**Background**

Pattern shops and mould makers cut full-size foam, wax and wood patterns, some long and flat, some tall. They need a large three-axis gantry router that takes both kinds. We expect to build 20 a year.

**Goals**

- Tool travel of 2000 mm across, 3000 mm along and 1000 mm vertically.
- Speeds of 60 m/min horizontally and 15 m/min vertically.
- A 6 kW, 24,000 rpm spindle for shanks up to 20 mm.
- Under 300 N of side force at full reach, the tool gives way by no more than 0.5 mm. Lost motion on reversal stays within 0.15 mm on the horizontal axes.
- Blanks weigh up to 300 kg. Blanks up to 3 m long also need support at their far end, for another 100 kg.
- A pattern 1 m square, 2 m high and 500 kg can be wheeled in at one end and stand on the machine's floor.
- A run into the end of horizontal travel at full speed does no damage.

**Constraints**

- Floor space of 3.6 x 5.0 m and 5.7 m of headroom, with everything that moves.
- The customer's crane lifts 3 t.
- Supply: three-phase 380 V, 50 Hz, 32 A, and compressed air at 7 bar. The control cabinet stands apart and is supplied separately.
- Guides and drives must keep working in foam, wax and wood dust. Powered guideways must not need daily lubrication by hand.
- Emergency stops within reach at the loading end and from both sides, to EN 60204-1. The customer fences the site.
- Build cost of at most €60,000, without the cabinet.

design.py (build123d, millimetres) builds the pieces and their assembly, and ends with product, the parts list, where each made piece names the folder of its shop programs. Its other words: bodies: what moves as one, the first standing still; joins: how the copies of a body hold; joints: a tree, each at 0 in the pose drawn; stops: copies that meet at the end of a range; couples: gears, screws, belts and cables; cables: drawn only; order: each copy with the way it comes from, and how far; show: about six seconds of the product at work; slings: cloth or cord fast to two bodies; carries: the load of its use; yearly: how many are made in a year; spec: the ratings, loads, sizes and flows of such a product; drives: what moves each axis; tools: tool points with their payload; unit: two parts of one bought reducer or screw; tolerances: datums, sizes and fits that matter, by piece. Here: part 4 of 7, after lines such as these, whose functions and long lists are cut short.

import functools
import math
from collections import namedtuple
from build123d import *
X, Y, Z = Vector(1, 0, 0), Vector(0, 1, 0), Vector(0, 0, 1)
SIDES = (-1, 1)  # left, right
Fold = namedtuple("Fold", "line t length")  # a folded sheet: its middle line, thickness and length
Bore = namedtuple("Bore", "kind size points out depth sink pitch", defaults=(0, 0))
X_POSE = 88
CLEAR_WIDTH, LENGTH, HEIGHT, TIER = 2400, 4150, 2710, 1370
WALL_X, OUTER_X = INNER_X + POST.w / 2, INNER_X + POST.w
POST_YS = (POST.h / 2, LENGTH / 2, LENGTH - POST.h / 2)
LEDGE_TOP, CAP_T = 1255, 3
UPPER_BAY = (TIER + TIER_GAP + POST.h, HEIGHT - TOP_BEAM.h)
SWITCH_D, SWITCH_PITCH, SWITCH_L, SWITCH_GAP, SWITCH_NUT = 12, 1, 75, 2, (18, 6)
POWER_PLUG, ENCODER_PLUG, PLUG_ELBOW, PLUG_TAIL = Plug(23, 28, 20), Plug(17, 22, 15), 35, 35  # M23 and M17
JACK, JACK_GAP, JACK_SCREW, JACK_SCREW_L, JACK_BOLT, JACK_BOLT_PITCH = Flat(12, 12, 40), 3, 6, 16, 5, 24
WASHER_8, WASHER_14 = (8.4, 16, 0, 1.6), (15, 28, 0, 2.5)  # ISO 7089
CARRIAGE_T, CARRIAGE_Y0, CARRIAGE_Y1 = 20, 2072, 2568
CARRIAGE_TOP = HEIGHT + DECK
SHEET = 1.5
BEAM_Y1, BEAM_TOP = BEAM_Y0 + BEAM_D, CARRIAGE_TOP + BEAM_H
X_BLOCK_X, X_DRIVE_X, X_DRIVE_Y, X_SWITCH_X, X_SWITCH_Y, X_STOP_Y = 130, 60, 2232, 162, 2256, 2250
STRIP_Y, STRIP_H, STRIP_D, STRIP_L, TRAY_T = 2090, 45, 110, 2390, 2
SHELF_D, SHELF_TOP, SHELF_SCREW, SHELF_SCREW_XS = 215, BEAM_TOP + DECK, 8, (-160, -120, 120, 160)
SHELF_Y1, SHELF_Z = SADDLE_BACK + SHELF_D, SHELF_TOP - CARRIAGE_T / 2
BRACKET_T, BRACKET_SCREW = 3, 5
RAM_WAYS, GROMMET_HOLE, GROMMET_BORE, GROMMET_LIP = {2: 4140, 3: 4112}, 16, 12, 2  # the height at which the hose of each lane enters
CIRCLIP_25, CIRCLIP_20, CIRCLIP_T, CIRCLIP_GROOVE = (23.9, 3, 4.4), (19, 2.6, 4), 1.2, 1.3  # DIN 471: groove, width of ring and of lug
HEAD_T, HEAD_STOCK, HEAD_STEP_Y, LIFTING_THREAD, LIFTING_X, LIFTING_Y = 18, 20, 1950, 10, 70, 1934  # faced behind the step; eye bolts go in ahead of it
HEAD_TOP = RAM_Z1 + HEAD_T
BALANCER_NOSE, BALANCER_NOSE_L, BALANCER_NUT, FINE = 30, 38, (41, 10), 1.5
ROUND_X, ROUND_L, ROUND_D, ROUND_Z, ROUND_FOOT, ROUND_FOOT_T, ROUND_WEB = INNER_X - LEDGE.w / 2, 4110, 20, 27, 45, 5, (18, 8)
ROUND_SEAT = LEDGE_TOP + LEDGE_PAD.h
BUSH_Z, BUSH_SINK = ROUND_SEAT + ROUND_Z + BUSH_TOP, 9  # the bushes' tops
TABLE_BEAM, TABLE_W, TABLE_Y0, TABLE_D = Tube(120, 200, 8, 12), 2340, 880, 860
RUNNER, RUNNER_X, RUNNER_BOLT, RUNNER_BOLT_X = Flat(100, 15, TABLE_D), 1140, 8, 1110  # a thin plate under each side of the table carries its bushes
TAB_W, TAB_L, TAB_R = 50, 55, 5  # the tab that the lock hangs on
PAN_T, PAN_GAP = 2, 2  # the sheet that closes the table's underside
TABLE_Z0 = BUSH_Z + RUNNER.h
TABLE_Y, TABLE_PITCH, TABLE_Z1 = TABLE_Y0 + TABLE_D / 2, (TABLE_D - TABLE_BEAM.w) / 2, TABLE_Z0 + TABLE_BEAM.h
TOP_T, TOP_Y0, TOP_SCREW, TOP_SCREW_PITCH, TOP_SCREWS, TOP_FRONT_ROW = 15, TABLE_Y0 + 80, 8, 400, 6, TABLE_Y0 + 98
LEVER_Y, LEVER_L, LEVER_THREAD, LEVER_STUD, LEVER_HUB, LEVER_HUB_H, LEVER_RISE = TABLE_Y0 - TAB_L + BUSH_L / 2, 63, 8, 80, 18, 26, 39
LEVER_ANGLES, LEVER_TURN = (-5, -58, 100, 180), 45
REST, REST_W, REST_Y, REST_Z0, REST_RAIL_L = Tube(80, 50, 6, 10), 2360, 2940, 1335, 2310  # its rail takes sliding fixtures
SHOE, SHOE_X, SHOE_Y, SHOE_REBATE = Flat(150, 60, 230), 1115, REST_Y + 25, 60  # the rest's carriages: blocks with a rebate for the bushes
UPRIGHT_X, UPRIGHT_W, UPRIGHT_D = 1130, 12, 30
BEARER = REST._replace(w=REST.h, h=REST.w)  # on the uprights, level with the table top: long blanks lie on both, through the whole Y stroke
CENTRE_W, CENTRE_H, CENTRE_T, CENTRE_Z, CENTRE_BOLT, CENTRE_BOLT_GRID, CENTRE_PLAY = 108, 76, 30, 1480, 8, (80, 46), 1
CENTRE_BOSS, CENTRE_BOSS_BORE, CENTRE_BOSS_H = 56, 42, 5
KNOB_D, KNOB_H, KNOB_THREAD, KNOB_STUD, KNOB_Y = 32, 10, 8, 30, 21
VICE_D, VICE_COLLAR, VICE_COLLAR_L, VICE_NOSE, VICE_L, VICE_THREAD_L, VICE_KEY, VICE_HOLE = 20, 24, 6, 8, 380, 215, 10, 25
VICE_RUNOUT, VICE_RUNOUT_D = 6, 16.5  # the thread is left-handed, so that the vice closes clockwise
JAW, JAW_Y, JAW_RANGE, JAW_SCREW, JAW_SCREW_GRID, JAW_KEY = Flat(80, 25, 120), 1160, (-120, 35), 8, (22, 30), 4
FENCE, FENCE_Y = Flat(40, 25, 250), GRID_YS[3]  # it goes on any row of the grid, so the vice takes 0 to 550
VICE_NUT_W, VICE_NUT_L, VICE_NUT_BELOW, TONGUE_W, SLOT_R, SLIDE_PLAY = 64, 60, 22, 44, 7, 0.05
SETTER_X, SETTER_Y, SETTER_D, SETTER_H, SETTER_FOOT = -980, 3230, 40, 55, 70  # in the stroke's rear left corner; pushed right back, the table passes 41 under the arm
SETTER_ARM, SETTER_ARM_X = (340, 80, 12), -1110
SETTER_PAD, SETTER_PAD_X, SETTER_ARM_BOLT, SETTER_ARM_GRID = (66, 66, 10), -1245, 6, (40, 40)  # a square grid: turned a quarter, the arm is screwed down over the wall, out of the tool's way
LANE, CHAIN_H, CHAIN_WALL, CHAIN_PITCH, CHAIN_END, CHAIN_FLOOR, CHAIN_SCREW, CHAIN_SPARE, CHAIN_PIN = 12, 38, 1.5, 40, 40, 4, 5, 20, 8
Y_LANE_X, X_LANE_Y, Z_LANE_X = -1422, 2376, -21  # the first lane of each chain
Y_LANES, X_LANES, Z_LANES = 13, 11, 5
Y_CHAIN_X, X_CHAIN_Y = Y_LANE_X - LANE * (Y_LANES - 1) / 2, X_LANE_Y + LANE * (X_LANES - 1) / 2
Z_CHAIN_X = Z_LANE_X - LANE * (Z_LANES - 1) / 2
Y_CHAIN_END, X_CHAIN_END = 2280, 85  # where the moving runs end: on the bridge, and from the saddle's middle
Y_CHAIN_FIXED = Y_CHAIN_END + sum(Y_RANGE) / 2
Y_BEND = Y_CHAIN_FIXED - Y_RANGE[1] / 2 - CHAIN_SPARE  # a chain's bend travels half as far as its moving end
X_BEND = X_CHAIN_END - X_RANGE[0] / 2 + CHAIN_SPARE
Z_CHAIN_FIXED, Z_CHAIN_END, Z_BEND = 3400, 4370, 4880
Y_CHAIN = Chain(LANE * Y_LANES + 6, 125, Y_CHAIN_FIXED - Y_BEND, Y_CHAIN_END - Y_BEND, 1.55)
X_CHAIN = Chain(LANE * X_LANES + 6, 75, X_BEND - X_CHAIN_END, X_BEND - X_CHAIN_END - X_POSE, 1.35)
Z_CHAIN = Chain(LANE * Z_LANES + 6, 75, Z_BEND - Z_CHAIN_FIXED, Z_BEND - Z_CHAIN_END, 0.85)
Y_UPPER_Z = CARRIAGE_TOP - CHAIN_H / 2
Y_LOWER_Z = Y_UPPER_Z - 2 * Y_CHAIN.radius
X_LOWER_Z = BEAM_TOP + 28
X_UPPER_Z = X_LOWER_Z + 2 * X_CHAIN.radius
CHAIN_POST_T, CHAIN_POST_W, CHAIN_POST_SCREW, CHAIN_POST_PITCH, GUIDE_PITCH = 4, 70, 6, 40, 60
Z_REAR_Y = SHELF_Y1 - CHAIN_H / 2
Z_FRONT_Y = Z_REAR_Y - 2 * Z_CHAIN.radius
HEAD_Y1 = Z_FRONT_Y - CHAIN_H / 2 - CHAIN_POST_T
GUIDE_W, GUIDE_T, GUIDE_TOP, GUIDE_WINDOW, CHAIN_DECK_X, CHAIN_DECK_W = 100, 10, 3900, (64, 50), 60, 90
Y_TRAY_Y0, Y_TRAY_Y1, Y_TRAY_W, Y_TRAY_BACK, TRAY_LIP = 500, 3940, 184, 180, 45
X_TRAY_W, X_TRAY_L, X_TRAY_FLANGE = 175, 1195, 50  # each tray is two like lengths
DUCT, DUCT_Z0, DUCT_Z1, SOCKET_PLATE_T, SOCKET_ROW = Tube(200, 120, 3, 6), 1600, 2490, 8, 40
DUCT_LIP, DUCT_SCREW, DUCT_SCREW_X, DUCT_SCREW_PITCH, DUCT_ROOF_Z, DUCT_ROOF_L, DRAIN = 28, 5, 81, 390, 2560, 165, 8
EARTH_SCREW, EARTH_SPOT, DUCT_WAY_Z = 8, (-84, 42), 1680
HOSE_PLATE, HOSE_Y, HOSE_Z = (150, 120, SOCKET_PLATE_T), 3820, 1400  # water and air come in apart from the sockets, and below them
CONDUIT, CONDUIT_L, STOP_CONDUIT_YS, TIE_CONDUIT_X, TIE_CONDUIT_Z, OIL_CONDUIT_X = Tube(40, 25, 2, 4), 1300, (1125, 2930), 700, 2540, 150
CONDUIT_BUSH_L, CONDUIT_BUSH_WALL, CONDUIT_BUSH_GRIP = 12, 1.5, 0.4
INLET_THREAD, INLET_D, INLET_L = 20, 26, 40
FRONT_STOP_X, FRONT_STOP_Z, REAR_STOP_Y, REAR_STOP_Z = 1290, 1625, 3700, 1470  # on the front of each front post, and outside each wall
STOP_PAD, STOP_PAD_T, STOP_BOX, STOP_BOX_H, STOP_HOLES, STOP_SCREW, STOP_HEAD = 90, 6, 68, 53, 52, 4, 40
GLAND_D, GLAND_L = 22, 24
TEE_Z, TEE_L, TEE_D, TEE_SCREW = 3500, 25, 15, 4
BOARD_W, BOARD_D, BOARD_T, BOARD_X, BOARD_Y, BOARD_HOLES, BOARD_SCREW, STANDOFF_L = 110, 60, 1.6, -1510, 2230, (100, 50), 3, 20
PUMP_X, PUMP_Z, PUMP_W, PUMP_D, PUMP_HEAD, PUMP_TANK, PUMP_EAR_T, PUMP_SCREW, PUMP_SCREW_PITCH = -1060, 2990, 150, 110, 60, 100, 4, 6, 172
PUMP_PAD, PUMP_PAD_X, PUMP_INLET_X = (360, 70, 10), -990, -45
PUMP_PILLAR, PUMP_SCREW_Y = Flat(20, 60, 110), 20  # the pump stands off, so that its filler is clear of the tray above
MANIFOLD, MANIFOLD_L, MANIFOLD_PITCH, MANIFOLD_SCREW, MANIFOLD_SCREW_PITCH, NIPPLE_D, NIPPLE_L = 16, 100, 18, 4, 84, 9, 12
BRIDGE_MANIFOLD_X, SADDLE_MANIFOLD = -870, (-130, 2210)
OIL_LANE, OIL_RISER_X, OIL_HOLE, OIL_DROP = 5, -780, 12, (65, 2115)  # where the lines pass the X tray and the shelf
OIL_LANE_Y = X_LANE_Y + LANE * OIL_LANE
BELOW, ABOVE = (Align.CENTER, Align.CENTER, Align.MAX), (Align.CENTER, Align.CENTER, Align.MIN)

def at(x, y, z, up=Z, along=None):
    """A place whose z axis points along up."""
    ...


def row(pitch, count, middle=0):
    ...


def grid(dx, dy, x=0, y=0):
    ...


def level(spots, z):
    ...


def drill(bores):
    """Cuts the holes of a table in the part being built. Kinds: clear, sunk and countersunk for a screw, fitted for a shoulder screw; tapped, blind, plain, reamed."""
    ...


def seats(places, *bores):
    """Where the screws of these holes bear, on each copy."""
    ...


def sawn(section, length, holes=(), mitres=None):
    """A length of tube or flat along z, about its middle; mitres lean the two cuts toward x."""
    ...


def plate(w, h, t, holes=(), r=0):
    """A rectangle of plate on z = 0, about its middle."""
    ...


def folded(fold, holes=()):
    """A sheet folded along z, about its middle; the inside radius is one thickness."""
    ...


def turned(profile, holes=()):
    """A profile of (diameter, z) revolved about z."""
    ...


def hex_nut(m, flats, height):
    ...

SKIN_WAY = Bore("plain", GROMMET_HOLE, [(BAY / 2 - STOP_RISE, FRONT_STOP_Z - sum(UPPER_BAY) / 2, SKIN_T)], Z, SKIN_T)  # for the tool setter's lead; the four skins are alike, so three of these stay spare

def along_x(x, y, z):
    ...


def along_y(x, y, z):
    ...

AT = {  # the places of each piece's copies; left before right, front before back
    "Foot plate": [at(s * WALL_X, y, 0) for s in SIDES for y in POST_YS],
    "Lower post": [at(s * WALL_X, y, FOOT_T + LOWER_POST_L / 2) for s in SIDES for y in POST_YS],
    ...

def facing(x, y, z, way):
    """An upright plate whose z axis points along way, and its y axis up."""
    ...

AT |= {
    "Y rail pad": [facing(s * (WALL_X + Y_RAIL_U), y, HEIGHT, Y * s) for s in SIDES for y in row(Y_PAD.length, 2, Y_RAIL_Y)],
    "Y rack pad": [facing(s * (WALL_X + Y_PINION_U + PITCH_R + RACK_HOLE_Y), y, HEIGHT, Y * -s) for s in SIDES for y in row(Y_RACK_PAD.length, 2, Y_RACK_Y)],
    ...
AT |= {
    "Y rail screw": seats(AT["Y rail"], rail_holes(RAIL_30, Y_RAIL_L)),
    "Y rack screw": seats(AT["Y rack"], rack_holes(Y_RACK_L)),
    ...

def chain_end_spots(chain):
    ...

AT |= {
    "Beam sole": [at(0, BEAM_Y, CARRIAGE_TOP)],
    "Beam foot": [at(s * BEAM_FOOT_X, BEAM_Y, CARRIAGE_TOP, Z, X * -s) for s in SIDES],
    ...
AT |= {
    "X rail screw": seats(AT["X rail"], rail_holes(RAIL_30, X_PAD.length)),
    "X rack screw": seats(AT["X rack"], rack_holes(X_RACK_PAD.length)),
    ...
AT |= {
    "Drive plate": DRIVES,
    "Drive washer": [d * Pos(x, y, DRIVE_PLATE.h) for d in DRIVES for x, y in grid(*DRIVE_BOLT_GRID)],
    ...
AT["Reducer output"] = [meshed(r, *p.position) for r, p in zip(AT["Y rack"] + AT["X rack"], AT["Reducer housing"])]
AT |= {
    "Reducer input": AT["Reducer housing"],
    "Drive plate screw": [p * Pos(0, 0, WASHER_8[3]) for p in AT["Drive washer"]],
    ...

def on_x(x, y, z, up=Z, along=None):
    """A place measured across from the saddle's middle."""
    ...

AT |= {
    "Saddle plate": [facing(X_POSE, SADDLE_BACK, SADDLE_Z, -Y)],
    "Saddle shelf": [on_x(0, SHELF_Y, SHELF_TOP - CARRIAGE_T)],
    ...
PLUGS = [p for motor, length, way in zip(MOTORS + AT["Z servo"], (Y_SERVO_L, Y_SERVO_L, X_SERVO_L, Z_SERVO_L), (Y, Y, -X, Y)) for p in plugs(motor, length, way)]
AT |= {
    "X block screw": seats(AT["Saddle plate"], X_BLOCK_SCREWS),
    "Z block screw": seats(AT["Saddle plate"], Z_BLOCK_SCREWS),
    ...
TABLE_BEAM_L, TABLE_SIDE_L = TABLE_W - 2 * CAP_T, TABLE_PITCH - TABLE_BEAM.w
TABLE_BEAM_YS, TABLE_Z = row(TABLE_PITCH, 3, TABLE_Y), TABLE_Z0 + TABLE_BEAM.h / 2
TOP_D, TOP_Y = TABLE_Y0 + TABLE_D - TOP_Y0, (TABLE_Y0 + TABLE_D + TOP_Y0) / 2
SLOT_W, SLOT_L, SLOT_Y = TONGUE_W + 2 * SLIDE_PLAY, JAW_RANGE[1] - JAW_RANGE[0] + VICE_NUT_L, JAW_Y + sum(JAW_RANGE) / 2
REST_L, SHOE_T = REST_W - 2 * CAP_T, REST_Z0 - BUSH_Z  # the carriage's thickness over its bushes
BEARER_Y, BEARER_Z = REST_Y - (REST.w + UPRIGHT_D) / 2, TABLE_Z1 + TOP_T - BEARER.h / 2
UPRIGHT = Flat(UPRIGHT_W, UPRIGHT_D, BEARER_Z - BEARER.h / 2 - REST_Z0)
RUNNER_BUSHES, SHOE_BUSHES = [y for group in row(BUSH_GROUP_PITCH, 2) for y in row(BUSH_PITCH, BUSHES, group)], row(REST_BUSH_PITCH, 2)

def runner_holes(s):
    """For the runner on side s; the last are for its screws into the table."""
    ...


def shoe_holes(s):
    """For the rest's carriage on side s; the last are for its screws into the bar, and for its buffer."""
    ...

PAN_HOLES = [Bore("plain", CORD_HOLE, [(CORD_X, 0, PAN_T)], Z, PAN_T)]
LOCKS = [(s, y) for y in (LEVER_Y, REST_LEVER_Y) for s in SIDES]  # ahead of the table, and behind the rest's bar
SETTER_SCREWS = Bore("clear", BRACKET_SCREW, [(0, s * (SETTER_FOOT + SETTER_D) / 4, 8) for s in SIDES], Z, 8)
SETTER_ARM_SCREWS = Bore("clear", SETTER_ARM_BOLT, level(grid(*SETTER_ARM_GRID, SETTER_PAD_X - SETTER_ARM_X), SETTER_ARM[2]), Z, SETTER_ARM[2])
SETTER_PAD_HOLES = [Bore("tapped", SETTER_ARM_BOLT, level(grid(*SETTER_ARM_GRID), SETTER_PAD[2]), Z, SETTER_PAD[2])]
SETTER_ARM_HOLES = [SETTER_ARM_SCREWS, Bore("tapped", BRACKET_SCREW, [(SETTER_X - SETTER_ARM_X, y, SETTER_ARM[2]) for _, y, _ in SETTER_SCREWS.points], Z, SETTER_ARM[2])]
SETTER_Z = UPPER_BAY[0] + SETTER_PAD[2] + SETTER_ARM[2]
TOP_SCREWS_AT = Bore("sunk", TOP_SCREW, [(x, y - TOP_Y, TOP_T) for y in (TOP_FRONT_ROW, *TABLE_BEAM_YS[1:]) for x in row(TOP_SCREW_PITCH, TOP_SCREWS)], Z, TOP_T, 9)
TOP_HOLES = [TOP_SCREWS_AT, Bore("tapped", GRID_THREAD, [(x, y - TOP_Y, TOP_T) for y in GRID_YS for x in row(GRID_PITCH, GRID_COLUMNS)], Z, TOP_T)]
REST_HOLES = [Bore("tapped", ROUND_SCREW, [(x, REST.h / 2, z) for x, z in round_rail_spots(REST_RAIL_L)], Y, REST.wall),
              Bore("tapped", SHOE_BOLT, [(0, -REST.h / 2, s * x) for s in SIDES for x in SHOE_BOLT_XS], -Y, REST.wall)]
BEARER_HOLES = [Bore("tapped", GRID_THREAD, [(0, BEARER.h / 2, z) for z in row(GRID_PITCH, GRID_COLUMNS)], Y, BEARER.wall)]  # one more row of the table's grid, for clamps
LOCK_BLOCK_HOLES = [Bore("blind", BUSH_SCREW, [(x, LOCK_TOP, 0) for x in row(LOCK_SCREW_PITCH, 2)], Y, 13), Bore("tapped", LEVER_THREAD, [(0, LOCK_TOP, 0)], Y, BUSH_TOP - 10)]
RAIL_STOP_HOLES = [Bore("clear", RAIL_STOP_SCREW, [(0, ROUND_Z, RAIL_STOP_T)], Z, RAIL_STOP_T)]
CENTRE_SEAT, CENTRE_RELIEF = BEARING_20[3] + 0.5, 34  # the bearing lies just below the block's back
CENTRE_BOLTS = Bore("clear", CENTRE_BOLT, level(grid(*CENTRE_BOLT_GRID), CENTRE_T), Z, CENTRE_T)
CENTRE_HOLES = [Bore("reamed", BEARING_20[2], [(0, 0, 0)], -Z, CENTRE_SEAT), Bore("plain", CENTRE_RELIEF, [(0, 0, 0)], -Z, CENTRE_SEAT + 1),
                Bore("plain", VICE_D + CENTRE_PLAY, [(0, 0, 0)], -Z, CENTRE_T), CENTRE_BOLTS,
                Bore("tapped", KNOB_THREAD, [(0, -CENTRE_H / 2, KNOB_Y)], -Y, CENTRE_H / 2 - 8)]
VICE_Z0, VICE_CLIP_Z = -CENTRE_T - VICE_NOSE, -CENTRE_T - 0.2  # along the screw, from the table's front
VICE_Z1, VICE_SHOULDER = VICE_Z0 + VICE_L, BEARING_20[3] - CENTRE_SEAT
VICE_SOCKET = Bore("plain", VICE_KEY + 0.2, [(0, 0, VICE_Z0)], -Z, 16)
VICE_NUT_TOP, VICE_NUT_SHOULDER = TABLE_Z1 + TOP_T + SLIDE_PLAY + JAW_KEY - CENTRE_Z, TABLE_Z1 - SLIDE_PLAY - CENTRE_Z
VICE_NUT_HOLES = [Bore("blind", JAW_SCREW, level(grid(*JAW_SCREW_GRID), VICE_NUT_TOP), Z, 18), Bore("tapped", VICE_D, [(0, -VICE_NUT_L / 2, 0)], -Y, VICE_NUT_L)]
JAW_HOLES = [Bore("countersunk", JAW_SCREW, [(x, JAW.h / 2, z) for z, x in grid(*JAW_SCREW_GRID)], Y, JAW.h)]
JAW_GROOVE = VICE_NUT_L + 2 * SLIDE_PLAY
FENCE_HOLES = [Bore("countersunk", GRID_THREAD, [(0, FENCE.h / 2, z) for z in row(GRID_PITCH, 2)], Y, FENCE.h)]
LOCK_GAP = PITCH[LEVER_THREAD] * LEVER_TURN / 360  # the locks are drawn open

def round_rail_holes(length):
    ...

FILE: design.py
def make_table_top():
    with BuildPart() as top:
        Box(TABLE_W, TOP_D, TOP_T, align=ABOVE)
        with BuildSketch():
            with Locations((0, SLOT_Y - TOP_Y)):
                RectangleRounded(SLOT_W, SLOT_L, SLOT_R)
        extrude(amount=TOP_T, mode=Mode.SUBTRACT)
        drill(TOP_HOLES)
    return top.part


def make_table_pan():
    return plate(2 * (RUNNER_X - PAN_GAP) - RUNNER.w, TABLE_D - 2 * TABLE_BEAM.r, PAN_T, PAN_HOLES)


def runner(s):
    with BuildPart() as part:
        with BuildSketch() as outline:
            Rectangle(RUNNER.w, RUNNER.length)
            with Locations((s * (ROUND_X - RUNNER_X), -RUNNER.length / 2)):
                Rectangle(TAB_W, TAB_L, align=(Align.CENTER, Align.MAX))
            fillet(outline.vertices().group_by(Axis.Y)[0], TAB_R)
        extrude(amount=RUNNER.h)
        drill(runner_holes(s))
    return part.part


def make_left_runner():
    return runner(-1)


def make_right_runner():
    return runner(1)


def rest_shoe(s):
    """The floor of its rebate is on z = 0."""
    with BuildPart() as shoe:
        with Locations((0, 0, SHOE_T)):
            Box(SHOE.w, SHOE.length, SHOE.h, align=BELOW)
        with Locations((s * (SHOE.w - SHOE_REBATE) / 2, 0, 0)):
            Box(SHOE_REBATE, SHOE.length, SHOE.h, align=BELOW, mode=Mode.SUBTRACT)
        drill(shoe_holes(s))
    return shoe.part


def make_left_rest_shoe():
    return rest_shoe(-1)


def make_right_rest_shoe():
    return rest_shoe(1)


def make_rest_bar():
    return sawn(REST, REST_L, REST_HOLES)


def make_rest_upright():
    return sawn(UPRIGHT, UPRIGHT.length)


def make_rest_bearer():
    return sawn(BEARER, REST_L, BEARER_HOLES)


def make_rest_cap():
    return plate(REST.w, REST.h, CAP_T, r=REST.r)


def make_lock_lever():
    """The stud points to -z, the arm to +x."""
    with BuildPart() as lever:
        for x, z, w, h in ((0, 0.7 * LEVER_HUB_H, 11, 9), (0.4 * LEVER_L, LEVER_HUB_H, 10, 8), (LEVER_L, LEVER_RISE - 4, 13, 7)):
            with BuildSketch(Plane((x, 0, z), x_dir=Y, z_dir=X)):
                Ellipse(w / 2, h / 2)
        loft()
        add(turned([(0, -LEVER_STUD), (LEVER_THREAD - 2, -LEVER_STUD), (LEVER_THREAD, 1 - LEVER_STUD), (LEVER_THREAD, 0), (13, 0), (13, 6), (LEVER_HUB, 6), (LEVER_HUB - 2, LEVER_HUB_H), (0, LEVER_HUB_H)]))
    return lever.part


def make_centre_block():
    with BuildPart() as block:
        add(plate(CENTRE_W, CENTRE_H, CENTRE_T, CENTRE_HOLES, 5))
        with BuildSketch(Plane.XY.offset(CENTRE_T)):
            Circle(CENTRE_BOSS / 2)
            Circle(CENTRE_BOSS_BORE / 2, mode=Mode.SUBTRACT)
        extrude(amount=CENTRE_BOSS_H)
    return block.part


def make_vice_knob():
    with BuildPart() as knob:
        add(turned([(0, -KNOB_STUD), (KNOB_THREAD - 2, -KNOB_STUD), (KNOB_THREAD, 1 - KNOB_STUD), (KNOB_THREAD, 0), (KNOB_D, 0), (KNOB_D, KNOB_H - 2), (KNOB_D - 4, KNOB_H), (0, KNOB_H)]))
        with PolarLocations(KNOB_D / 2 + 2, 8):
            Cylinder(4, KNOB_H, align=ABOVE, mode=Mode.SUBTRACT)
    return knob.part


def make_vice_screw():
    groove, collar_end, thread_end = VICE_CLIP_Z - CIRCLIP_GROOVE, VICE_SHOULDER + VICE_COLLAR_L, VICE_Z1 - VICE_THREAD_L
    with BuildPart() as screw:
        add(turned([(0, VICE_Z0), (VICE_D - 2, VICE_Z0), (VICE_D, VICE_Z0 + 1), (VICE_D, groove), (CIRCLIP_20[0], groove), (CIRCLIP_20[0], VICE_CLIP_Z), (VICE_D, VICE_CLIP_Z), (VICE_D, VICE_SHOULDER),
                    (VICE_COLLAR, VICE_SHOULDER), (VICE_COLLAR, collar_end), (VICE_D, collar_end), (VICE_D, thread_end - VICE_RUNOUT), (VICE_RUNOUT_D, thread_end - VICE_RUNOUT),
                    (VICE_RUNOUT_D, thread_end), (VICE_D, thread_end), (VICE_D, VICE_Z1 - 2), (VICE_D - 4, VICE_Z1), (0, VICE_Z1)], [VICE_SOCKET]))
        with BuildSketch(Plane.XY.offset(VICE_Z0)):
            RegularPolygon(VICE_KEY / 2, 6, major_radius=False)
        extrude(amount=VICE_SOCKET.depth - 4, mode=Mode.SUBTRACT)
    return screw.part


def make_vice_nut():
    with BuildPart() as nut:
        with Locations((0, 0, -VICE_NUT_BELOW)):
            Box(VICE_NUT_W, VICE_NUT_L, VICE_NUT_BELOW + VICE_NUT_SHOULDER, align=ABOVE)
        with BuildSketch():
            RectangleRounded(TONGUE_W, VICE_NUT_L, SLOT_R)
        extrude(amount=VICE_NUT_TOP)
        drill(VICE_NUT_HOLES)
    return nut.part


def make_jaw():
    """Its groove sits over the nut's tongue, so the screws take no shear."""
    with BuildPart() as jaw:
        add(sawn(JAW, JAW.length, JAW_HOLES))
        with Locations((0, (JAW_KEY - JAW.h) / 2, 0)):
            Box(JAW_GROOVE, JAW_KEY, JAW.length, mode=Mode.SUBTRACT)
    return jaw.part


def make_fence():
    return sawn(FENCE, FENCE.length, FENCE_HOLES)


def make_setter_pad():
    return plate(*SETTER_PAD, SETTER_PAD_HOLES, 5)


def make_setter_arm():
    return plate(*SETTER_ARM, SETTER_ARM_HOLES, 10)


def make_tool_setter():
    return turned([(0, 0), (SETTER_FOOT, 0), (SETTER_FOOT, 8), (SETTER_D, 8), (SETTER_D, SETTER_H - 12), (12, SETTER_H - 12), (12, SETTER_H - 5), (24, SETTER_H - 5), (24, SETTER_H), (0, SETTER_H)], [SETTER_SCREWS])


VICE = along_y(0, TABLE_Y0, CENTRE_Z)
AT |= {
    "Round rail": [along_y(s * ROUND_X, LENGTH / 2, ROUND_SEAT) for s in SIDES],
    "Rail stop": [facing(s * ROUND_X, (LENGTH + k * ROUND_L) / 2, ROUND_SEAT, Y * k) for s in SIDES for k in SIDES],
    "Table bush": [along_y(s * ROUND_X, TABLE_Y + y, ROUND_SEAT) for s in SIDES for y in RUNNER_BUSHES],
    "Rest bush": [along_y(s * ROUND_X, SHOE_Y + y, ROUND_SEAT) for s in SIDES for y in SHOE_BUSHES],
    "Lock block": [along_y(s * ROUND_X, y, ROUND_SEAT) for s, y in LOCKS],
    "Rail buffer": [facing(s * ROUND_X, (LENGTH + k * ROUND_L) / 2, ROUND_SEAT + ROUND_Z, Y * -k) for s in SIDES for k in SIDES],
    "Left runner": [at(-RUNNER_X, TABLE_Y, BUSH_Z)],
    "Right runner": [at(RUNNER_X, TABLE_Y, BUSH_Z)],
    "Left rest shoe": [at(-SHOE_X, SHOE_Y, BUSH_Z)],
    "Right rest shoe": [at(SHOE_X, SHOE_Y, BUSH_Z)],
    "Table pan": [at(0, TABLE_Y, TABLE_Z0 - PAN_T)],
    "Table front beam": [along_x(0, TABLE_BEAM_YS[0], TABLE_Z)],
    "Table beam": [along_x(0, y, TABLE_Z) for y in TABLE_BEAM_YS[1:]],
    "Table side": [along_y(s * (TABLE_BEAM_L - TABLE_BEAM.w) / 2, y, TABLE_Z) for s in SIDES for y in row(TABLE_PITCH, 2, TABLE_Y)],
    "Table cap": [facing(s * TABLE_BEAM_L / 2, y, TABLE_Z, X * s) for s in SIDES for y in TABLE_BEAM_YS],
    "Table top": [at(0, TOP_Y, TABLE_Z1)],
    "Lock lever": [at(s * ROUND_X, y, ROUND_SEAT + ROUND_Z + ROUND_D / 2 + LOCK_GAP + LEVER_STUD) * Rot(0, 0, a) for (s, y), a in zip(LOCKS, LEVER_ANGLES)],
    "Centre block": [facing(0, TABLE_Y0, CENTRE_Z, -Y)],
    "Vice knob": [at(0, TABLE_Y0 - KNOB_Y, CENTRE_Z - VICE_D / 2 - LOCK_GAP - KNOB_STUD, -Z)],
    "Vice screw": [VICE],
    "Vice inner ring": [VICE * Pos(0, 0, -CENTRE_SEAT)], "Vice outer ring": [VICE * Pos(0, 0, -CENTRE_SEAT)],
    "Vice circlip": [VICE * Pos(0, 0, VICE_CLIP_Z - CIRCLIP_T)],
    "Vice nut": [at(0, JAW_Y, CENTRE_Z)],
    "Jaw": [along_x(0, JAW_Y, CENTRE_Z + VICE_NUT_TOP - JAW_KEY + JAW.h / 2)],
    "Fence": [along_x(0, FENCE_Y, TABLE_Z1 + TOP_T + FENCE.h / 2)],
    "Setter pad": [at(SETTER_PAD_X, SETTER_Y, UPPER_BAY[0])],
    "Setter arm": [at(SETTER_ARM_X, SETTER_Y, UPPER_BAY[0] + SETTER_PAD[2])],
    "Tool setter": [at(SETTER_X, SETTER_Y, SETTER_Z)],
    "Rest bar": [along_x(0, REST_Y, REST_Z0 + REST.h / 2)],
    "Rest cap": [facing(s * REST_L / 2, REST_Y, REST_Z0 + REST.h / 2, X * s) for s in SIDES],
    "Rest rail": [along_x(0, REST_Y, REST_Z0 + REST.h)],
    "Rest upright": [at(s * UPRIGHT_X, BEARER_Y, REST_Z0 + UPRIGHT.length / 2) for s in SIDES],
    "Rest bearer": [along_x(0, BEARER_Y, BEARER_Z)],
    "Bearer cap": [at(s * REST_L / 2, BEARER_Y, BEARER_Z, X * s, Z) for s in SIDES],
}
RUNNERS, SHOES = list(zip(SIDES, AT["Left runner"] + AT["Right runner"])), list(zip(SIDES, AT["Left rest shoe"] + AT["Right rest shoe"]))
AT |= {
    "Round rail screw": seats(AT["Round rail"], round_rail_holes(ROUND_L)),
    "Rest rail screw": seats(AT["Rest rail"], round_rail_holes(REST_RAIL_L)),
    "Rail stop screw": seats(AT["Rail stop"], *RAIL_STOP_HOLES),
    "Runner bush screw": [p for s, place in RUNNERS for p in seats([place], runner_holes(s)[0])],
    "Runner screw": [p for s, place in RUNNERS for p in seats([place], runner_holes(s)[3])],
    "Shoe bush screw": [p for s, place in SHOES for p in seats([place], shoe_holes(s)[0])],
    "Shoe screw": [p for s, place in SHOES for p in seats([place], shoe_holes(s)[3])],
    "Rest buffer": [p for s, place in SHOES for p in seats([place], shoe_holes(s)[4])],
    "Lock screw": seats(AT["Lock block"], LOCK_BLOCK_HOLES[0]),
    "Table top screw": seats(AT["Table top"], TOP_SCREWS_AT),
    "Centre screw": seats(AT["Centre block"], CENTRE_BOLTS),
    "Jaw screw": seats(AT["Jaw"], *JAW_HOLES),
    "Fence screw": seats(AT["Fence"], *FENCE_HOLES),
    "Setter arm screw": seats(AT["Setter arm"], SETTER_ARM_SCREWS),
    "Setter screw": seats(AT["Tool setter"], SETTER_SCREWS),
}


# ======== Cable ways: inlet, duct, trays and three chains, the stop buttons and the sensor board
# Each chain is a row of hinged nylon links, drawn as two runs and the bend that rolls between them, without the ties at its ends
# Only the links' outer skin is drawn; their grams are those of whole links, with their thick side plates and cross bars
Y_TRAY_L = (Y_TRAY_Y1 - Y_TRAY_Y0) / 2
Y_TRAY_YS, X_TRAY_XS = row(Y_TRAY_L, 2, (Y_TRAY_Y0 + Y_TRAY_Y1) / 2), row(X_TRAY_L, 2)
DECK_TOP = X_UPPER_Z - CHAIN_H / 2
DUCT_X, DUCT_Y = -OUTER_X - DUCT.w / 2, POST_YS[2]
GUIDE_Z0, POST_Z0 = SHELF_TOP - CARRIAGE_T, HEAD_TOP - HEAD_T
GUIDE_Z, POST_Z = (GUIDE_Z0 + GUIDE_TOP) / 2, (POST_Z0 + Z_CHAIN_END) / 2
INLETS = [(Y_LANE_X - LANE * k, DUCT_Y + SOCKET_ROW * (k % 3 - 1)) for k in range(Y_LANES + 1)]  # under each lane, and one more
HOSE_LANES = (6, 7, 8)
HOSE_INLETS = {k: (INLETS[k][0], y) for k, y in zip(HOSE_LANES, row(SOCKET_ROW, 3, HOSE_Y))}
DRAIN_SPOT, LEFT_STOP_INLET, PROBE_INLET, RIGHT_STOP_INLET = *HOSE_LANES, Y_LANES
SOCKETS = {  # no plug fits a socket of another kind: the size of its nose, the angles of its keys, and its places
    "Inlet socket": (POWER_PLUG.thread, (0,), (0, 2, 3, 4)), "Spindle inlet": (POWER_PLUG.thread, (0, 120), (5,)), "Encoder inlet": (ENCODER_PLUG.thread, (0,), (1, 9, 11, 12)),
    "Sensor inlet": (12, (0,), (10,)), "Stop inlet": (12, (0, 135), (LEFT_STOP_INLET, RIGHT_STOP_INLET)), "Probe inlet": (8, (0,), (PROBE_INLET,))}
DUCT_Z, HOSE_PLATE_X = (DUCT_Z0 + DUCT_Z1) / 2, -OUTER_X - HOSE_PLATE[0] / 2


def tray(w, flange, length):
    return Fold([(TRAY_T / 2, flange), (TRAY_T / 2, -TRAY_T / 2), (w - TRAY_T / 2, -TRAY_T / 2), (w - TRAY_T / 2, TRAY_LIP)], TRAY_T, length)


def chain_end_holes(chain):
    return Bore("clear", CHAIN_SCREW, [(x, CHAIN_H / 2 - CHAIN_FLOOR, z) for x, z in chain_end_spots(chain)], -Y, CHAIN_FLOOR)


Y_TRAY, X_TRAY = tray(Y_TRAY_W, Y_TRAY_BACK, Y_TRAY_L), tray(X_TRAY_W, -X_TRAY_FLANGE, X_TRAY_L)
Y_TRAY_HOLES = [Bore("clear", CHAIN_SCREW, [(x - OUTER_X - Y_CHAIN_X, 0, Y_CHAIN_FIXED + z - Y_TRAY_YS[0]) for x, z in chain_end_spots(Y_CHAIN)], Y, TRAY_T),
                Bore("plain", GROMMET_HOLE, [(-OUTER_X - x, 0, y - Y_TRAY_YS[1]) for x, y in HOSE_INLETS.values()], Y, TRAY_T)]
X_TRAY_HOLES = [Bore("clear", CHAIN_SCREW, [(x + X_CHAIN_Y - BEAM_Y1, 0, X_CHAIN_END - z - X_TRAY_XS[1]) for x, z in chain_end_spots(X_CHAIN)], Y, TRAY_T),
                Bore("plain", GROMMET_HOLE, [(OIL_LANE_Y - BEAM_Y1, 0, x - X_TRAY_XS[0]) for x in (OIL_RISER_X, PUMP_X + PUMP_INLET_X)], Y, TRAY_T)]
CHAIN_DECK = Fold([(BRACKET_T / 2, GUIDE_Z0 - DECK_TOP), (BRACKET_T / 2, -BRACKET_T / 2), (X_CHAIN_Y + X_CHAIN.w / 2 - SHELF_Y1, -BRACKET_T / 2)], BRACKET_T, CHAIN_DECK_W)
CHAIN_DECK_HOLES = [Bore("clear", CHAIN_POST_SCREW, [(BRACKET_T, SHELF_Z - DECK_TOP, z) for z in row(GUIDE_PITCH, 2)], X, BRACKET_T),
                    Bore("clear", CHAIN_SCREW, [(x + X_CHAIN_Y - SHELF_Y1, 0, X_CHAIN_END - z - CHAIN_DECK_X) for x, z in chain_end_spots(X_CHAIN)], Y, BRACKET_T),
                    Bore("plain", JACK_SCREW + 2, [(BRACKET_T, SHELF_TOP + JACK.h / 2 - DECK_TOP, X_DRIVE_X - CHAIN_DECK_X)], X, BRACKET_T)]  # for the key of the jack screw
GUIDE_HOLES = [Bore("clear", CHAIN_POST_SCREW, [(x, SHELF_Z - GUIDE_Z, GUIDE_T) for x in row(GUIDE_PITCH, 2)], Z, GUIDE_T),
               Bore("tapped", CHAIN_SCREW, [(x, Z_CHAIN_FIXED - z - GUIDE_Z, GUIDE_T) for x, z in chain_end_spots(Z_CHAIN)], Z, GUIDE_T),
               Bore("tapped", TEE_SCREW, [(0, TEE_Z + TEE_D - GUIDE_Z, GUIDE_T)], Z, GUIDE_T)]
CHAIN_POST_HOLES = [Bore("clear", CHAIN_POST_SCREW, [(x, HEAD_TOP - HEAD_T / 2 - POST_Z, CHAIN_POST_T) for x in row(CHAIN_POST_PITCH, 2)], Z, CHAIN_POST_T),
                    Bore("clear", CHAIN_SCREW, [(x, Z_CHAIN_END - z - POST_Z, CHAIN_POST_T) for x, z in chain_end_spots(Z_CHAIN)], Z, CHAIN_POST_T)]
SOCKET_PLATE_HOLES = [Bore("tapped", INLET_THREAD, [(x - DUCT_X, y - DUCT_Y, SOCKET_PLATE_T) for k, (x, y) in enumerate(INLETS) if k != DRAIN_SPOT], Z, SOCKET_PLATE_T, pitch=FINE),
                      Bore("tapped", EARTH_SCREW, [(*EARTH_SPOT, 0)], -Z, SOCKET_PLATE_T),
                      Bore("plain", DRAIN, [(INLETS[DRAIN_SPOT][0] - DUCT_X, INLETS[DRAIN_SPOT][1] - DUCT_Y, SOCKET_PLATE_T)], Z, SOCKET_PLATE_T)]
HOSE_PLATE_HOLES = [Bore("tapped", INLET_THREAD, [(x - HOSE_PLATE_X, y - HOSE_Y, SOCKET_PLATE_T) for x, y in HOSE_INLETS.values()], Z, SOCKET_PLATE_T, pitch=FINE)]
DUCT_SIDE, DUCT_BACK = (DUCT.w - DUCT.wall) / 2, (DUCT.h - DUCT.wall) / 2
DUCT_FOLD = Fold([(DUCT_LIP - DUCT_SIDE, DUCT_BACK), (-DUCT_SIDE, DUCT_BACK), (-DUCT_SIDE, -DUCT_BACK), (DUCT_SIDE, -DUCT_BACK), (DUCT_SIDE, DUCT_BACK), (DUCT_SIDE - DUCT_LIP, DUCT_BACK)],
                 DUCT.wall, DUCT_Z1 - DUCT_Z0)
DUCT_SCREW_SPOTS = [(s * DUCT_SCREW_X, z) for s in SIDES for z in row(DUCT_SCREW_PITCH, 3)]
DUCT_WAYS = [Bore("plain", GROMMET_HOLE, [(INLETS[k][0] - DUCT_X, -DUCT.h / 2, z - DUCT_Z) for k, z in ((LEFT_STOP_INLET, DUCT_WAY_Z), (PROBE_INLET, FRONT_STOP_Z))], -Y, DUCT.wall),
             Bore("plain", GROMMET_HOLE, [(-DUCT.w / 2, INLETS[RIGHT_STOP_INLET][1] - DUCT_Y, DUCT_WAY_Z - DUCT_Z)], -X, DUCT.wall)]
DUCT_THREADS = [Bore("tapped", DUCT_SCREW, [(x, DUCT.h / 2, z) for x, z in DUCT_SCREW_SPOTS], Y, DUCT.wall)]
DUCT_COVER = Fold([(SHEET / 2, DUCT_Z0 - SOCKET_PLATE_T - DUCT_Z), (SHEET / 2, DUCT_ROOF_Z - DUCT_Z), (-DUCT_ROOF_L, DUCT_ROOF_Z - DUCT_Z)], SHEET, DUCT.w - 4)
DUCT_COVER_HOLES = [Bore("clear", DUCT_SCREW, [(SHEET, z, x) for x, z in DUCT_SCREW_SPOTS], X, SHEET)]

STOP_SPOTS = [(s * STOP_HOLES / 2, s * STOP_HOLES / 2) for s in SIDES]
STOP_PAD_HOLES = [Bore("tapped", STOP_SCREW, level(STOP_SPOTS, STOP_PAD_T), Z, STOP_PAD_T)]
STOP_BOX_SCREWS = Bore("clear", STOP_SCREW, level(STOP_SPOTS, 7), Z, 7)
TEE_HOLE = Bore("clear", TEE_SCREW, [(0, TEE_D, TEE_D)], Z, TEE_D)
BOARD_SCREWS = Bore("plain", BOARD_SCREW + 0.2, level(grid(*BOARD_HOLES), BOARD_T), Z, BOARD_T)
BOARD_Z = BEAM_TOP + STANDOFF_L


def band(w, h):
    with BuildSketch() as section:
        Rectangle(w, h)
        Rectangle(w - 2 * CHAIN_WALL, h - 2 * CHAIN_WALL, mode=Mode.SUBTRACT)
    return section.sketch


def chain_slots(chain):
    """The gap between two links, on z = 0; they hang together at +y."""
    with BuildPart() as slots:
        with Locations((0, -6, 0)):
            Box(chain.w + 2, CHAIN_H, 4)
        with Locations((0, -CHAIN_H / 2, 0)):
            Box(chain.w - 2 * CHAIN_WALL, 10, CHAIN_PITCH * 0.4)
    return slots.part


def chain_run(chain, length):
    with BuildPart() as run:
        extrude(band(chain.w, CHAIN_H), amount=length, dir=Z)
        with Locations(*[(0, 0, z) for z in row(CHAIN_PITCH, int(length // CHAIN_PITCH) - 1, length / 2)]):
            add(chain_slots(chain), mode=Mode.SUBTRACT)
        with Locations(at(0, 0, CHAIN_PIN, X), at(0, 0, length - CHAIN_PIN, X)):
            Cylinder(CHAIN_PIN / 2, chain.w, mode=Mode.SUBTRACT)
    return run.part


def chain_tongue(chain, s):
    """It reaches into the run below z = 0, and its pin clips into the run's side."""
    with BuildPart() as tongue:
        with Locations(at(s * (chain.w / 2 - 2 * CHAIN_WALL), 0, -CHAIN_PIN, X * s)):
            Box(CHAIN_H / 2, 3 * CHAIN_PIN, CHAIN_WALL, align=ABOVE)
            Cylinder(CHAIN_PIN / 2, CHAIN_WALL + 0.8, align=ABOVE)
    return tongue.part


def chain_bend(chain):
    """Half a turn about x, bulging toward +z; a pair of tongues at each end overlaps the run."""
    steps = round(math.pi * chain.radius / CHAIN_PITCH)
    with BuildPart() as bend:
        revolve(Pos(0, chain.radius) * band(chain.w, CHAIN_H), Axis.X, 180)
        with Locations(*[Rot(180 * k / steps, 0, 0) * Pos(0, chain.radius) for k in range(1, steps)]):
            add(chain_slots(chain), mode=Mode.SUBTRACT)
        with Locations(*[(0, k * chain.radius, 0) for k in SIDES]):
            add([chain_tongue(chain, s) for s in SIDES])
    return bend.part


def chain_end(chain):
    with BuildPart() as end:
        with BuildSketch():
            Rectangle(chain.w, CHAIN_H)
            with Locations((0, -CHAIN_FLOOR)):
                Rectangle(chain.w - 2 * CHAIN_WALL, CHAIN_H, mode=Mode.SUBTRACT)
        extrude(amount=CHAIN_END)
        add([chain_tongue(chain, s) for s in SIDES])
        drill([chain_end_holes(chain)])
    return end.part


def make_chain_nut():
    """With its nylon insert."""
    with BuildPart() as nut:
        add(hex_nut(CHAIN_SCREW, 8, 4.7))
        add(turned([(CHAIN_SCREW, 4.7), (7.5, 4.7), (6.4, 6.2), (CHAIN_SCREW, 6.2)]))
    return nut.part


def make_y_tray():
    return folded(Y_TRAY, Y_TRAY_HOLES)


def make_x_tray():
    return folded(X_TRAY, X_TRAY_HOLES)


def make_chain_deck():
    return folded(CHAIN_DECK, CHAIN_DECK_HOLES)


def make_chain_guide():
    with BuildPart() as guide:
        with BuildSketch():
            RectangleRounded(GUIDE_W, GUIDE_TOP - GUIDE_Z0, 5)
            with Locations((0, X_UPPER_Z + 7 - GUIDE_Z)):
                RectangleRounded(*GUIDE_WINDOW, 5, mode=Mode.SUBTRACT)
        extrude(amount=GUIDE_T)
        drill(GUIDE_HOLES)
    return guide.part


def make_chain_post():
    return plate(CHAIN_POST_W, Z_CHAIN_END - POST_Z0, CHAIN_POST_T, CHAIN_POST_HOLES, 5)


def make_cable_duct():
    """A lipped channel, open to the rear, so that the sockets are wired and reached from there."""
    return folded(DUCT_FOLD, DUCT_WAYS + DUCT_THREADS)


def make_duct_cover():
    """The duct's back and its roof."""
    return folded(DUCT_COVER, DUCT_COVER_HOLES)


def make_conduit():
    return sawn(CONDUIT, CONDUIT_L)


def make_conduit_bush():
    """Its lip lies on z = 0 and covers the sawn edge."""
    w, h = CONDUIT.w - 2 * CONDUIT.wall, CONDUIT.h - 2 * CONDUIT.wall
    with BuildPart() as bush:
        add(plate(CONDUIT.w, CONDUIT.h, GROMMET_LIP, r=CONDUIT.r))
        with BuildSketch():
            RectangleRounded(w + CONDUIT_BUSH_GRIP, h + CONDUIT_BUSH_GRIP, CONDUIT.r - CONDUIT.wall)
        extrude(amount=-CONDUIT_BUSH_L)
        with BuildSketch():
            RectangleRounded(w - 2 * CONDUIT_BUSH_WALL, h - 2 * CONDUIT_BUSH_WALL, CONDUIT.r - CONDUIT.wall)
        extrude(amount=CONDUIT_BUSH_L, both=True, mode=Mode.SUBTRACT)
    return bush.part


def make_hose_plate():
    return plate(*HOSE_PLATE, HOSE_PLATE_HOLES, 5)


def make_socket_plate():
    return plate(DUCT.w, DUCT.h, SOCKET_PLATE_T, SOCKET_PLATE_HOLES, DUCT.r)


def inlet(name):
    """Its thread points to -z; the cabinet's keyed plug comes from +z."""
    nose, keys, _ = SOCKETS[name]
    with BuildPart() as socket:
        add(turned([(0, -SOCKET_PLATE_T), (INLET_THREAD, -SOCKET_PLATE_T), (INLET_THREAD, 0), (INLET_D, 0), (INLET_D, nose / 2), (nose, nose / 2), (nose, nose + 15),
                    (nose - 3, nose + 15), (nose - 3, nose + 3), (0, nose + 3)]))
        with Locations(*[Rot(0, 0, angle) * Pos(nose / 2 - 1.5, 0, nose + 15) for angle in keys]):
            Box(2, 2, 12, align=BELOW)
    return socket.part


def make_hose_coupling():
    with BuildPart() as coupling:
        add(turned([(6, -SOCKET_PLATE_T), (INLET_THREAD, -SOCKET_PLATE_T), (INLET_THREAD, 0), (16, 0), (16, INLET_L - 10), (6, INLET_L - 10)]))
        add(hex_nut(16, 22, 8))
    return coupling.part


def make_stop_pad():
    return plate(STOP_PAD, STOP_PAD, STOP_PAD_T, STOP_PAD_HOLES, 5)


def make_stop_box():
    """With a cable gland on two sides; the one that isn't used is plugged."""
    with BuildPart() as box:
        add(plate(STOP_BOX, STOP_BOX, STOP_BOX_H, r=6))
        with Locations(*[at(s * STOP_BOX / 2, 0, STOP_BOX_H / 2, X * s) for s in SIDES]):
            Cylinder(GLAND_D / 2, GLAND_L, align=ABOVE)
        drill([STOP_BOX_SCREWS, Bore("plain", 9, level(STOP_SPOTS, STOP_BOX_H), Z, STOP_BOX_H - 7), Bore("plain", 22, [(0, 0, STOP_BOX_H)], Z, 40)])
    return box.part


def make_stop_button():
    return turned([(0, -35), (22, -35), (22, 0), (29, 0), (29, 10), (20, 10), (20, 18), (STOP_HEAD, 18), (STOP_HEAD, 28), (STOP_HEAD - 14, 33), (0, 34)])


def make_air_tee():
    with BuildPart() as tee:
        with Locations(at(0, 0, TEE_D / 2, X)):
            Cylinder(TEE_D / 2 - 1, 2 * TEE_L)
        with Locations(at(0, 0, TEE_D / 2, -Y)):
            Cylinder(TEE_D / 2 - 1.5, TEE_L, align=ABOVE)
        with Locations((0, TEE_D / 2, 0)):
            Box(TEE_D, 2 * TEE_D, TEE_D, align=ABOVE)
        drill([TEE_HOLE])
    return tee.part


def make_standoff():
    with BuildPart() as standoff:
        with BuildSketch():
            RegularPolygon(2.75, 6, major_radius=False)
        extrude(amount=STANDOFF_L)
        Cylinder(BOARD_SCREW / 2, 6, align=BELOW)
        drill([Bore("tapped", BOARD_SCREW, [(0, 0, STANDOFF_L)], Z, 8)])
    return standoff.part


def make_sensor_board():
    return plate(BOARD_W, BOARD_D, BOARD_T, [BOARD_SCREWS])


def chain_places(axis, chain, centre, sheets, turn_over=False):
    """centre: the middle of the bend, its y axis toward the moving run. sheets: how thick the plates are to which its ends are bolted with nuts; 0 for a tapped one."""
    fixed, moving = centre * at(0, -chain.radius, 0, -Z, X), centre * at(0, chain.radius, 0, -Z, -X)
    ends = [fixed * Pos(0, 0, chain.fixed_run), moving * Pos(0, 0, chain.moving_run) * Rot(0, 0, 180 * turn_over)]
    return {f"{axis} chain bend": [centre], f"{axis} chain fixed run": [fixed], f"{axis} chain moving run": [moving], f"{axis} chain end": ends,
            f"{axis} chain screw": seats(ends, chain_end_holes(chain)),
            f"{axis} chain nut": [p * at(0, 0, -CHAIN_FLOOR - t, -Z) for end, t in zip(ends, sheets) if t for p in seats([end], chain_end_holes(chain))]}


STOPS = [facing(s * FRONT_STOP_X, 0, FRONT_STOP_Z, -Y) for s in SIDES] + [facing(s * OUTER_X, REAR_STOP_Y, REAR_STOP_Z, X * s) for s in SIDES]
AT |= chain_places("Y", Y_CHAIN, facing(Y_CHAIN_X, Y_BEND, Y_UPPER_Z - Y_CHAIN.radius, -Y), [TRAY_T, 0])
AT |= chain_places("X", X_CHAIN, facing(X_BEND, X_CHAIN_Y, X_UPPER_Z - X_CHAIN.radius, X), [TRAY_T, BRACKET_T], turn_over=True)
AT |= chain_places("Z", Z_CHAIN, on_x(Z_CHAIN_X, Z_FRONT_Y + Z_CHAIN.radius, Z_BEND, Z, -X), [0, CHAIN_POST_T])
AT |= {
    "Y tray": [along_y(-OUTER_X, y, Y_LOWER_Z - CHAIN_H / 2) for y in Y_TRAY_YS],
    "X tray": [along_x(x, BEAM_Y1, X_LOWER_Z - CHAIN_H / 2) for x in X_TRAY_XS],
    "Chain deck": [along_x(X_POSE + CHAIN_DECK_X, SHELF_Y1, DECK_TOP)],
    "Chain guide": [facing(X_POSE + Z_CHAIN_X, SHELF_Y1, GUIDE_Z, Y)],
    "Chain post": [facing(X_POSE + Z_CHAIN_X, HEAD_Y1, POST_Z, Y)],
    "Air tee": [facing(X_POSE + Z_CHAIN_X, SHELF_Y1 + GUIDE_T, TEE_Z, Y)],
    "Cable duct": [at(DUCT_X, DUCT_Y, DUCT_Z)],
    "Duct cover": [along_x(DUCT_X, DUCT_Y + DUCT.h / 2, DUCT_Z)],
    "Socket plate": [at(DUCT_X, DUCT_Y, DUCT_Z0 - SOCKET_PLATE_T)],
    **{name: [at(*INLETS[k], DUCT_Z0 - SOCKET_PLATE_T, -Z) for k in places] for name, (_, _, places) in SOCKETS.items()},
    "Hose plate": [at(HOSE_PLATE_X, HOSE_Y, HOSE_Z)],
    "Hose coupling": [at(x, y, HOSE_Z, -Z) for x, y in HOSE_INLETS.values()],
    "Stop pad": STOPS,
    "Stop box": [p * Pos(0, 0, STOP_PAD_T) for p in STOPS],
    "Stop button": [p * Pos(0, 0, STOP_PAD_T + STOP_BOX_H) for p in STOPS],
    "Stop conduit": [along_y(s * (OUTER_X + CONDUIT.w / 2), y, REAR_STOP_Z) for s in SIDES for y in STOP_CONDUIT_YS],
    "Tie conduit": [along_x(s * TIE_CONDUIT_X, LENGTH + CONDUIT.w / 2, TIE_CONDUIT_Z) for s in SIDES],
    "Standoff": [at(x, y, BEAM_TOP) for x, y in grid(*BOARD_HOLES, BOARD_X, BOARD_Y)],
    "Sensor board": [at(BOARD_X, BOARD_Y, BOARD_Z)],
}
AT |= {
    "Deck screw": seats(AT["Chain deck"], CHAIN_DECK_HOLES[0]),
    "Guide screw": seats(AT["Chain guide"], GUIDE_HOLES[0]),
    "Chain post screw": seats(AT["Chain post"], CHAIN_POST_HOLES[0]),
    "Tray grommet": seats(AT["X tray"][:1], X_TRAY_HOLES[1]),
    "Hose grommet": seats(AT["Y tray"][1:], Y_TRAY_HOLES[1]),
    "Skin grommet": seats(AT["Upper skin"], SKIN_WAY),
    "Duct grommet": seats(AT["Cable duct"], *DUCT_WAYS),
    "Duct cover screw": seats(AT["Duct cover"], *DUCT_COVER_HOLES),
    "Earth washer": seats(AT["Socket plate"], SOCKET_PLATE_HOLES[1]),
    "Earth screw": [p * Pos(0, 0, WASHER_8[3]) for p in seats(AT["Socket plate"], SOCKET_PLATE_HOLES[1])],
    "Tee screw": seats(AT["Air tee"], TEE_HOLE),
    "Stop box screw": seats(AT["Stop box"], STOP_BOX_SCREWS),
    "Board screw": seats(AT["Sensor board"], BOARD_SCREWS),
}


# ======== Central oiling: a pump on the bridge, and a metering manifold each for bridge and saddle. The racks are greased by hand.
PUMP_SCREWS = Bore("clear", PUMP_SCREW, [(x, PUMP_SCREW_Y, PUMP_EAR_T) for x in row(PUMP_SCREW_PITCH, 2)], Z, PUMP_EAR_T)
MANIFOLD_SCREWS = Bore("clear", MANIFOLD_SCREW, [(x, 0, MANIFOLD) for x in row(MANIFOLD_SCREW_PITCH, 2)], Z, MANIFOLD)
PUMP_PAD_HOLES = [Bore("tapped", MANIFOLD_SCREW, [(PUMP_PAD_X - BRIDGE_MANIFOLD_X + x, 0, PUMP_PAD[2]) for x, _, _ in MANIFOLD_SCREWS.points], Z, PUMP_PAD[2])]
PUMP_PILLAR_HOLES = [Bore("blind", PUMP_SCREW, [(0, PUMP_SCREW_Y, PUMP_PILLAR.length / 2)], Z, 10)]
MANIFOLD_PORTS = [at(x, MANIFOLD / 2, MANIFOLD / 2, Y) for x in row(MANIFOLD_PITCH, 4)] + [at(s * MANIFOLD_L / 2, 0, MANIFOLD / 2, X * s) for s in SIDES]
SADDLE_PORTS = MANIFOLD_PORTS + [at(x, -MANIFOLD / 2, MANIFOLD / 2, -Y) for x in row(MANIFOLD_PITCH, 4)]
PUMP_PORTS = [at(-PUMP_W / 2, 0, MANIFOLD / 2, -X), at(-PUMP_INLET_X, PUMP_HEAD / 2, 30, Y)]  # oil out, lead in


def make_pump_pad():
    return plate(*PUMP_PAD, PUMP_PAD_HOLES, 5)


def make_pump_pillar():
    return sawn(PUMP_PILLAR, PUMP_PILLAR.length, PUMP_PILLAR_HOLES)


def make_oil_pump():
    """Its back on z = 0, y up: motor head with ears, filler cap, outlet and cable gland."""
    with BuildPart() as pump:
        Box(PUMP_W, PUMP_HEAD, PUMP_D, align=ABOVE)
        fillet(pump.edges().filter_by(Axis.Y).group_by(Axis.Z)[-1], 12)
        Box(PUMP_SCREW_PITCH + 20, PUMP_HEAD, PUMP_EAR_T, align=ABOVE)
        with Locations(*PUMP_PORTS):
            Cylinder(NIPPLE_D / 2, NIPPLE_L, align=ABOVE)
        with Locations(at(PUMP_INLET_X, PUMP_HEAD / 2, PUMP_D - 30, Y)):
            Cylinder(20, 14, align=ABOVE)
        with Locations(at(0, -PUMP_HEAD / 2, PUMP_D / 2, -Y)):  # the tank's spigot, and the pump in the oil
            Box(PUMP_W - 16, PUMP_D - 16, 8, align=ABOVE)
            Cylinder(18, PUMP_TANK - 10, align=ABOVE)
        drill([PUMP_SCREWS])
    return pump.part


def make_oil_tank():
    with BuildPart() as tank:
        with Locations(at(0, -PUMP_HEAD / 2, PUMP_D / 2, -Y)):
            Box(PUMP_W - 10, PUMP_D - 10, PUMP_TANK, align=ABOVE)
            fillet(tank.edges().filter_by(Axis.Y), 8)
            Box(PUMP_W - 16, PUMP_D - 16, PUMP_TANK - 3, align=ABOVE, mode=Mode.SUBTRACT)
    return tank.part


def oil_manifold(ports):
    with BuildPart() as manifold:
        Box(MANIFOLD_L, MANIFOLD, MANIFOLD, align=ABOVE)
        with Locations(*ports):
            Cylinder(NIPPLE_D / 2, NIPPLE_L, align=ABOVE)
        drill([MANIFOLD_SCREWS])
    return manifold.part


PUMP = facing(PUMP_X, BEAM_Y1 + PUMP_PAD[2] + PUMP_PILLAR.length, PUMP_Z, Y)
AT |= {
    "Pump pad": [facing(PUMP_PAD_X, BEAM_Y1, PUMP_Z, Y)],
    "Pump pillar": [PUMP * Pos(x, 0, -PUMP_PILLAR.length / 2) for x in row(PUMP_SCREW_PITCH, 2)],
    "Oil conduit": [along_x(OIL_CONDUIT_X, BEAM_Y1 + CONDUIT.w / 2, CARRIAGE_TOP + CONDUIT.h)],
    "Oil pump": [PUMP], "Oil tank": [PUMP], "Pump screw": seats([PUMP], PUMP_SCREWS),
    "Oil manifold": [at(BRIDGE_MANIFOLD_X, BEAM_Y1 + PUMP_PAD[2], PUMP_Z, Y)],
    "Saddle manifold": [on_x(*SADDLE_MANIFOLD, SHELF_TOP, Z, -Y)],
}
AT["Manifold screw"] = seats(AT["Oil manifold"] + AT["Saddle manifold"], MANIFOLD_SCREWS)
CONDUITS = ("Stop", "Tie", "Oil")
AT |= {f"{name} conduit bush": [p * at(0, 0, k * CONDUIT_L / 2, Z * k) for p in AT[f"{name} conduit"] for k in SIDES] for name in CONDUITS}


# ======== Cables and hoses
POWER_D, SPINDLE_CABLE_D, SIGNAL_D, SENSOR_D, HOSE_D, OIL_D, SETTER_CABLE_D, CORD_D = 10, 11.5, 7, 4.5, 8, 4, 3, 3


def route(d, corners, finish="black rubber"):
    """A cable along (body, x, y, z) corners, each rounded by 3.1 diameters or by the radius that follows it."""
    spots, points = [Vector(*c[1:4]) for c in corners], []
    for k, (body, *rest) in enumerate(corners):
        before, after = ((spots[b] - spots[a]).normalized() for a, b in ((max(k - 1, 0), max(k, 1)), (min(k, len(spots) - 2), min(k + 1, len(spots) - 1))))
        cut = (rest[3] if len(rest) > 3 else 3.1 * d) * math.tan(math.radians(before.get_angle(after)) / 2)
        for spot, way in [(spots[k] - before * cut, before), (spots[k] + after * cut, after)] if cut > 0.5 else [(spots[k], after)]:
            if not points or (Vector(points[-1][1]) - spot).length > 0.5:
                points.append([body, [round(v, 1) for v in spot], [round(v, 3) for v in way]])
    return {"d": d, "finish": finish, "through": points}


def y_lane(k):
    """From inlet k up to the tray, along it and round the Y chain."""
    (x, y), r = HOSE_INLETS.get(k, INLETS[k]), Y_CHAIN.radius
    return [("cage", x, y, HOSE_Z + SOCKET_PLATE_T if k in HOSE_LANES else DUCT_Z0), ("cage", x, y, Y_LOWER_Z), ("cage", x, Y_CHAIN_FIXED, Y_LOWER_Z), ("Y bend", x, Y_BEND - r, Y_LOWER_Z, r), ("Y bend", x, Y_BEND - r, Y_UPPER_Z, r),
            ("bridge", x, Y_CHAIN_END, Y_UPPER_Z)]


def up_the_hood(k, y, z=X_LOWER_Z):
    return y_lane(k) + [("bridge", INLETS[k][0], y, Y_UPPER_Z), ("bridge", INLETS[k][0], y, z)]


def x_lane(j):
    y, r = X_LANE_Y + LANE * j, X_CHAIN.radius
    return [("bridge", X_CHAIN_END, y, X_LOWER_Z), ("X bend", X_BEND + r, y, X_LOWER_Z, r), ("X bend", X_BEND + r, y, X_UPPER_Z, r), ("saddle", X_POSE + X_CHAIN_END, y, X_UPPER_Z)]


def to_saddle(k, j):
    return up_the_hood(k, X_LANE_Y + LANE * j) + x_lane(j)


def to_ram(k, lane):
    """Through all three chains; the last lanes of the X chain are those of the Z chain."""
    j, x, r = X_LANES - Z_LANES + lane, X_POSE + Z_LANE_X - LANE * lane, Z_CHAIN.radius
    return to_saddle(k, j) + [("saddle", x, X_LANE_Y + LANE * j, X_UPPER_Z), ("saddle", x, Z_REAR_Y, X_UPPER_Z), ("saddle", x, Z_REAR_Y, Z_CHAIN_FIXED),
                              ("Z bend", x, Z_REAR_Y, Z_BEND + r, r), ("Z bend", x, Z_FRONT_Y, Z_BEND + r, r), ("ram", x, Z_FRONT_Y, Z_CHAIN_END)]


def into(body, place, offset, run):
    """The last two corners of a cable that runs straight into a part."""
    tip = Vector(*offset)
    return [(body, *(place * Pos(p)).position) for p in (tip + run, tip)]


def into_plug(body, n, run):
    return into(body, PLUGS[n], (PLUG_TAIL, 0, PLUG_ELBOW), X * run)


def into_switch(body, n, run):
    return into(body, AT["Limit switch"][n], (0, 0, SWITCH_L + 8), Z * run)


def below(corners, z):
    return [(*corners[0][:3], z)] + corners
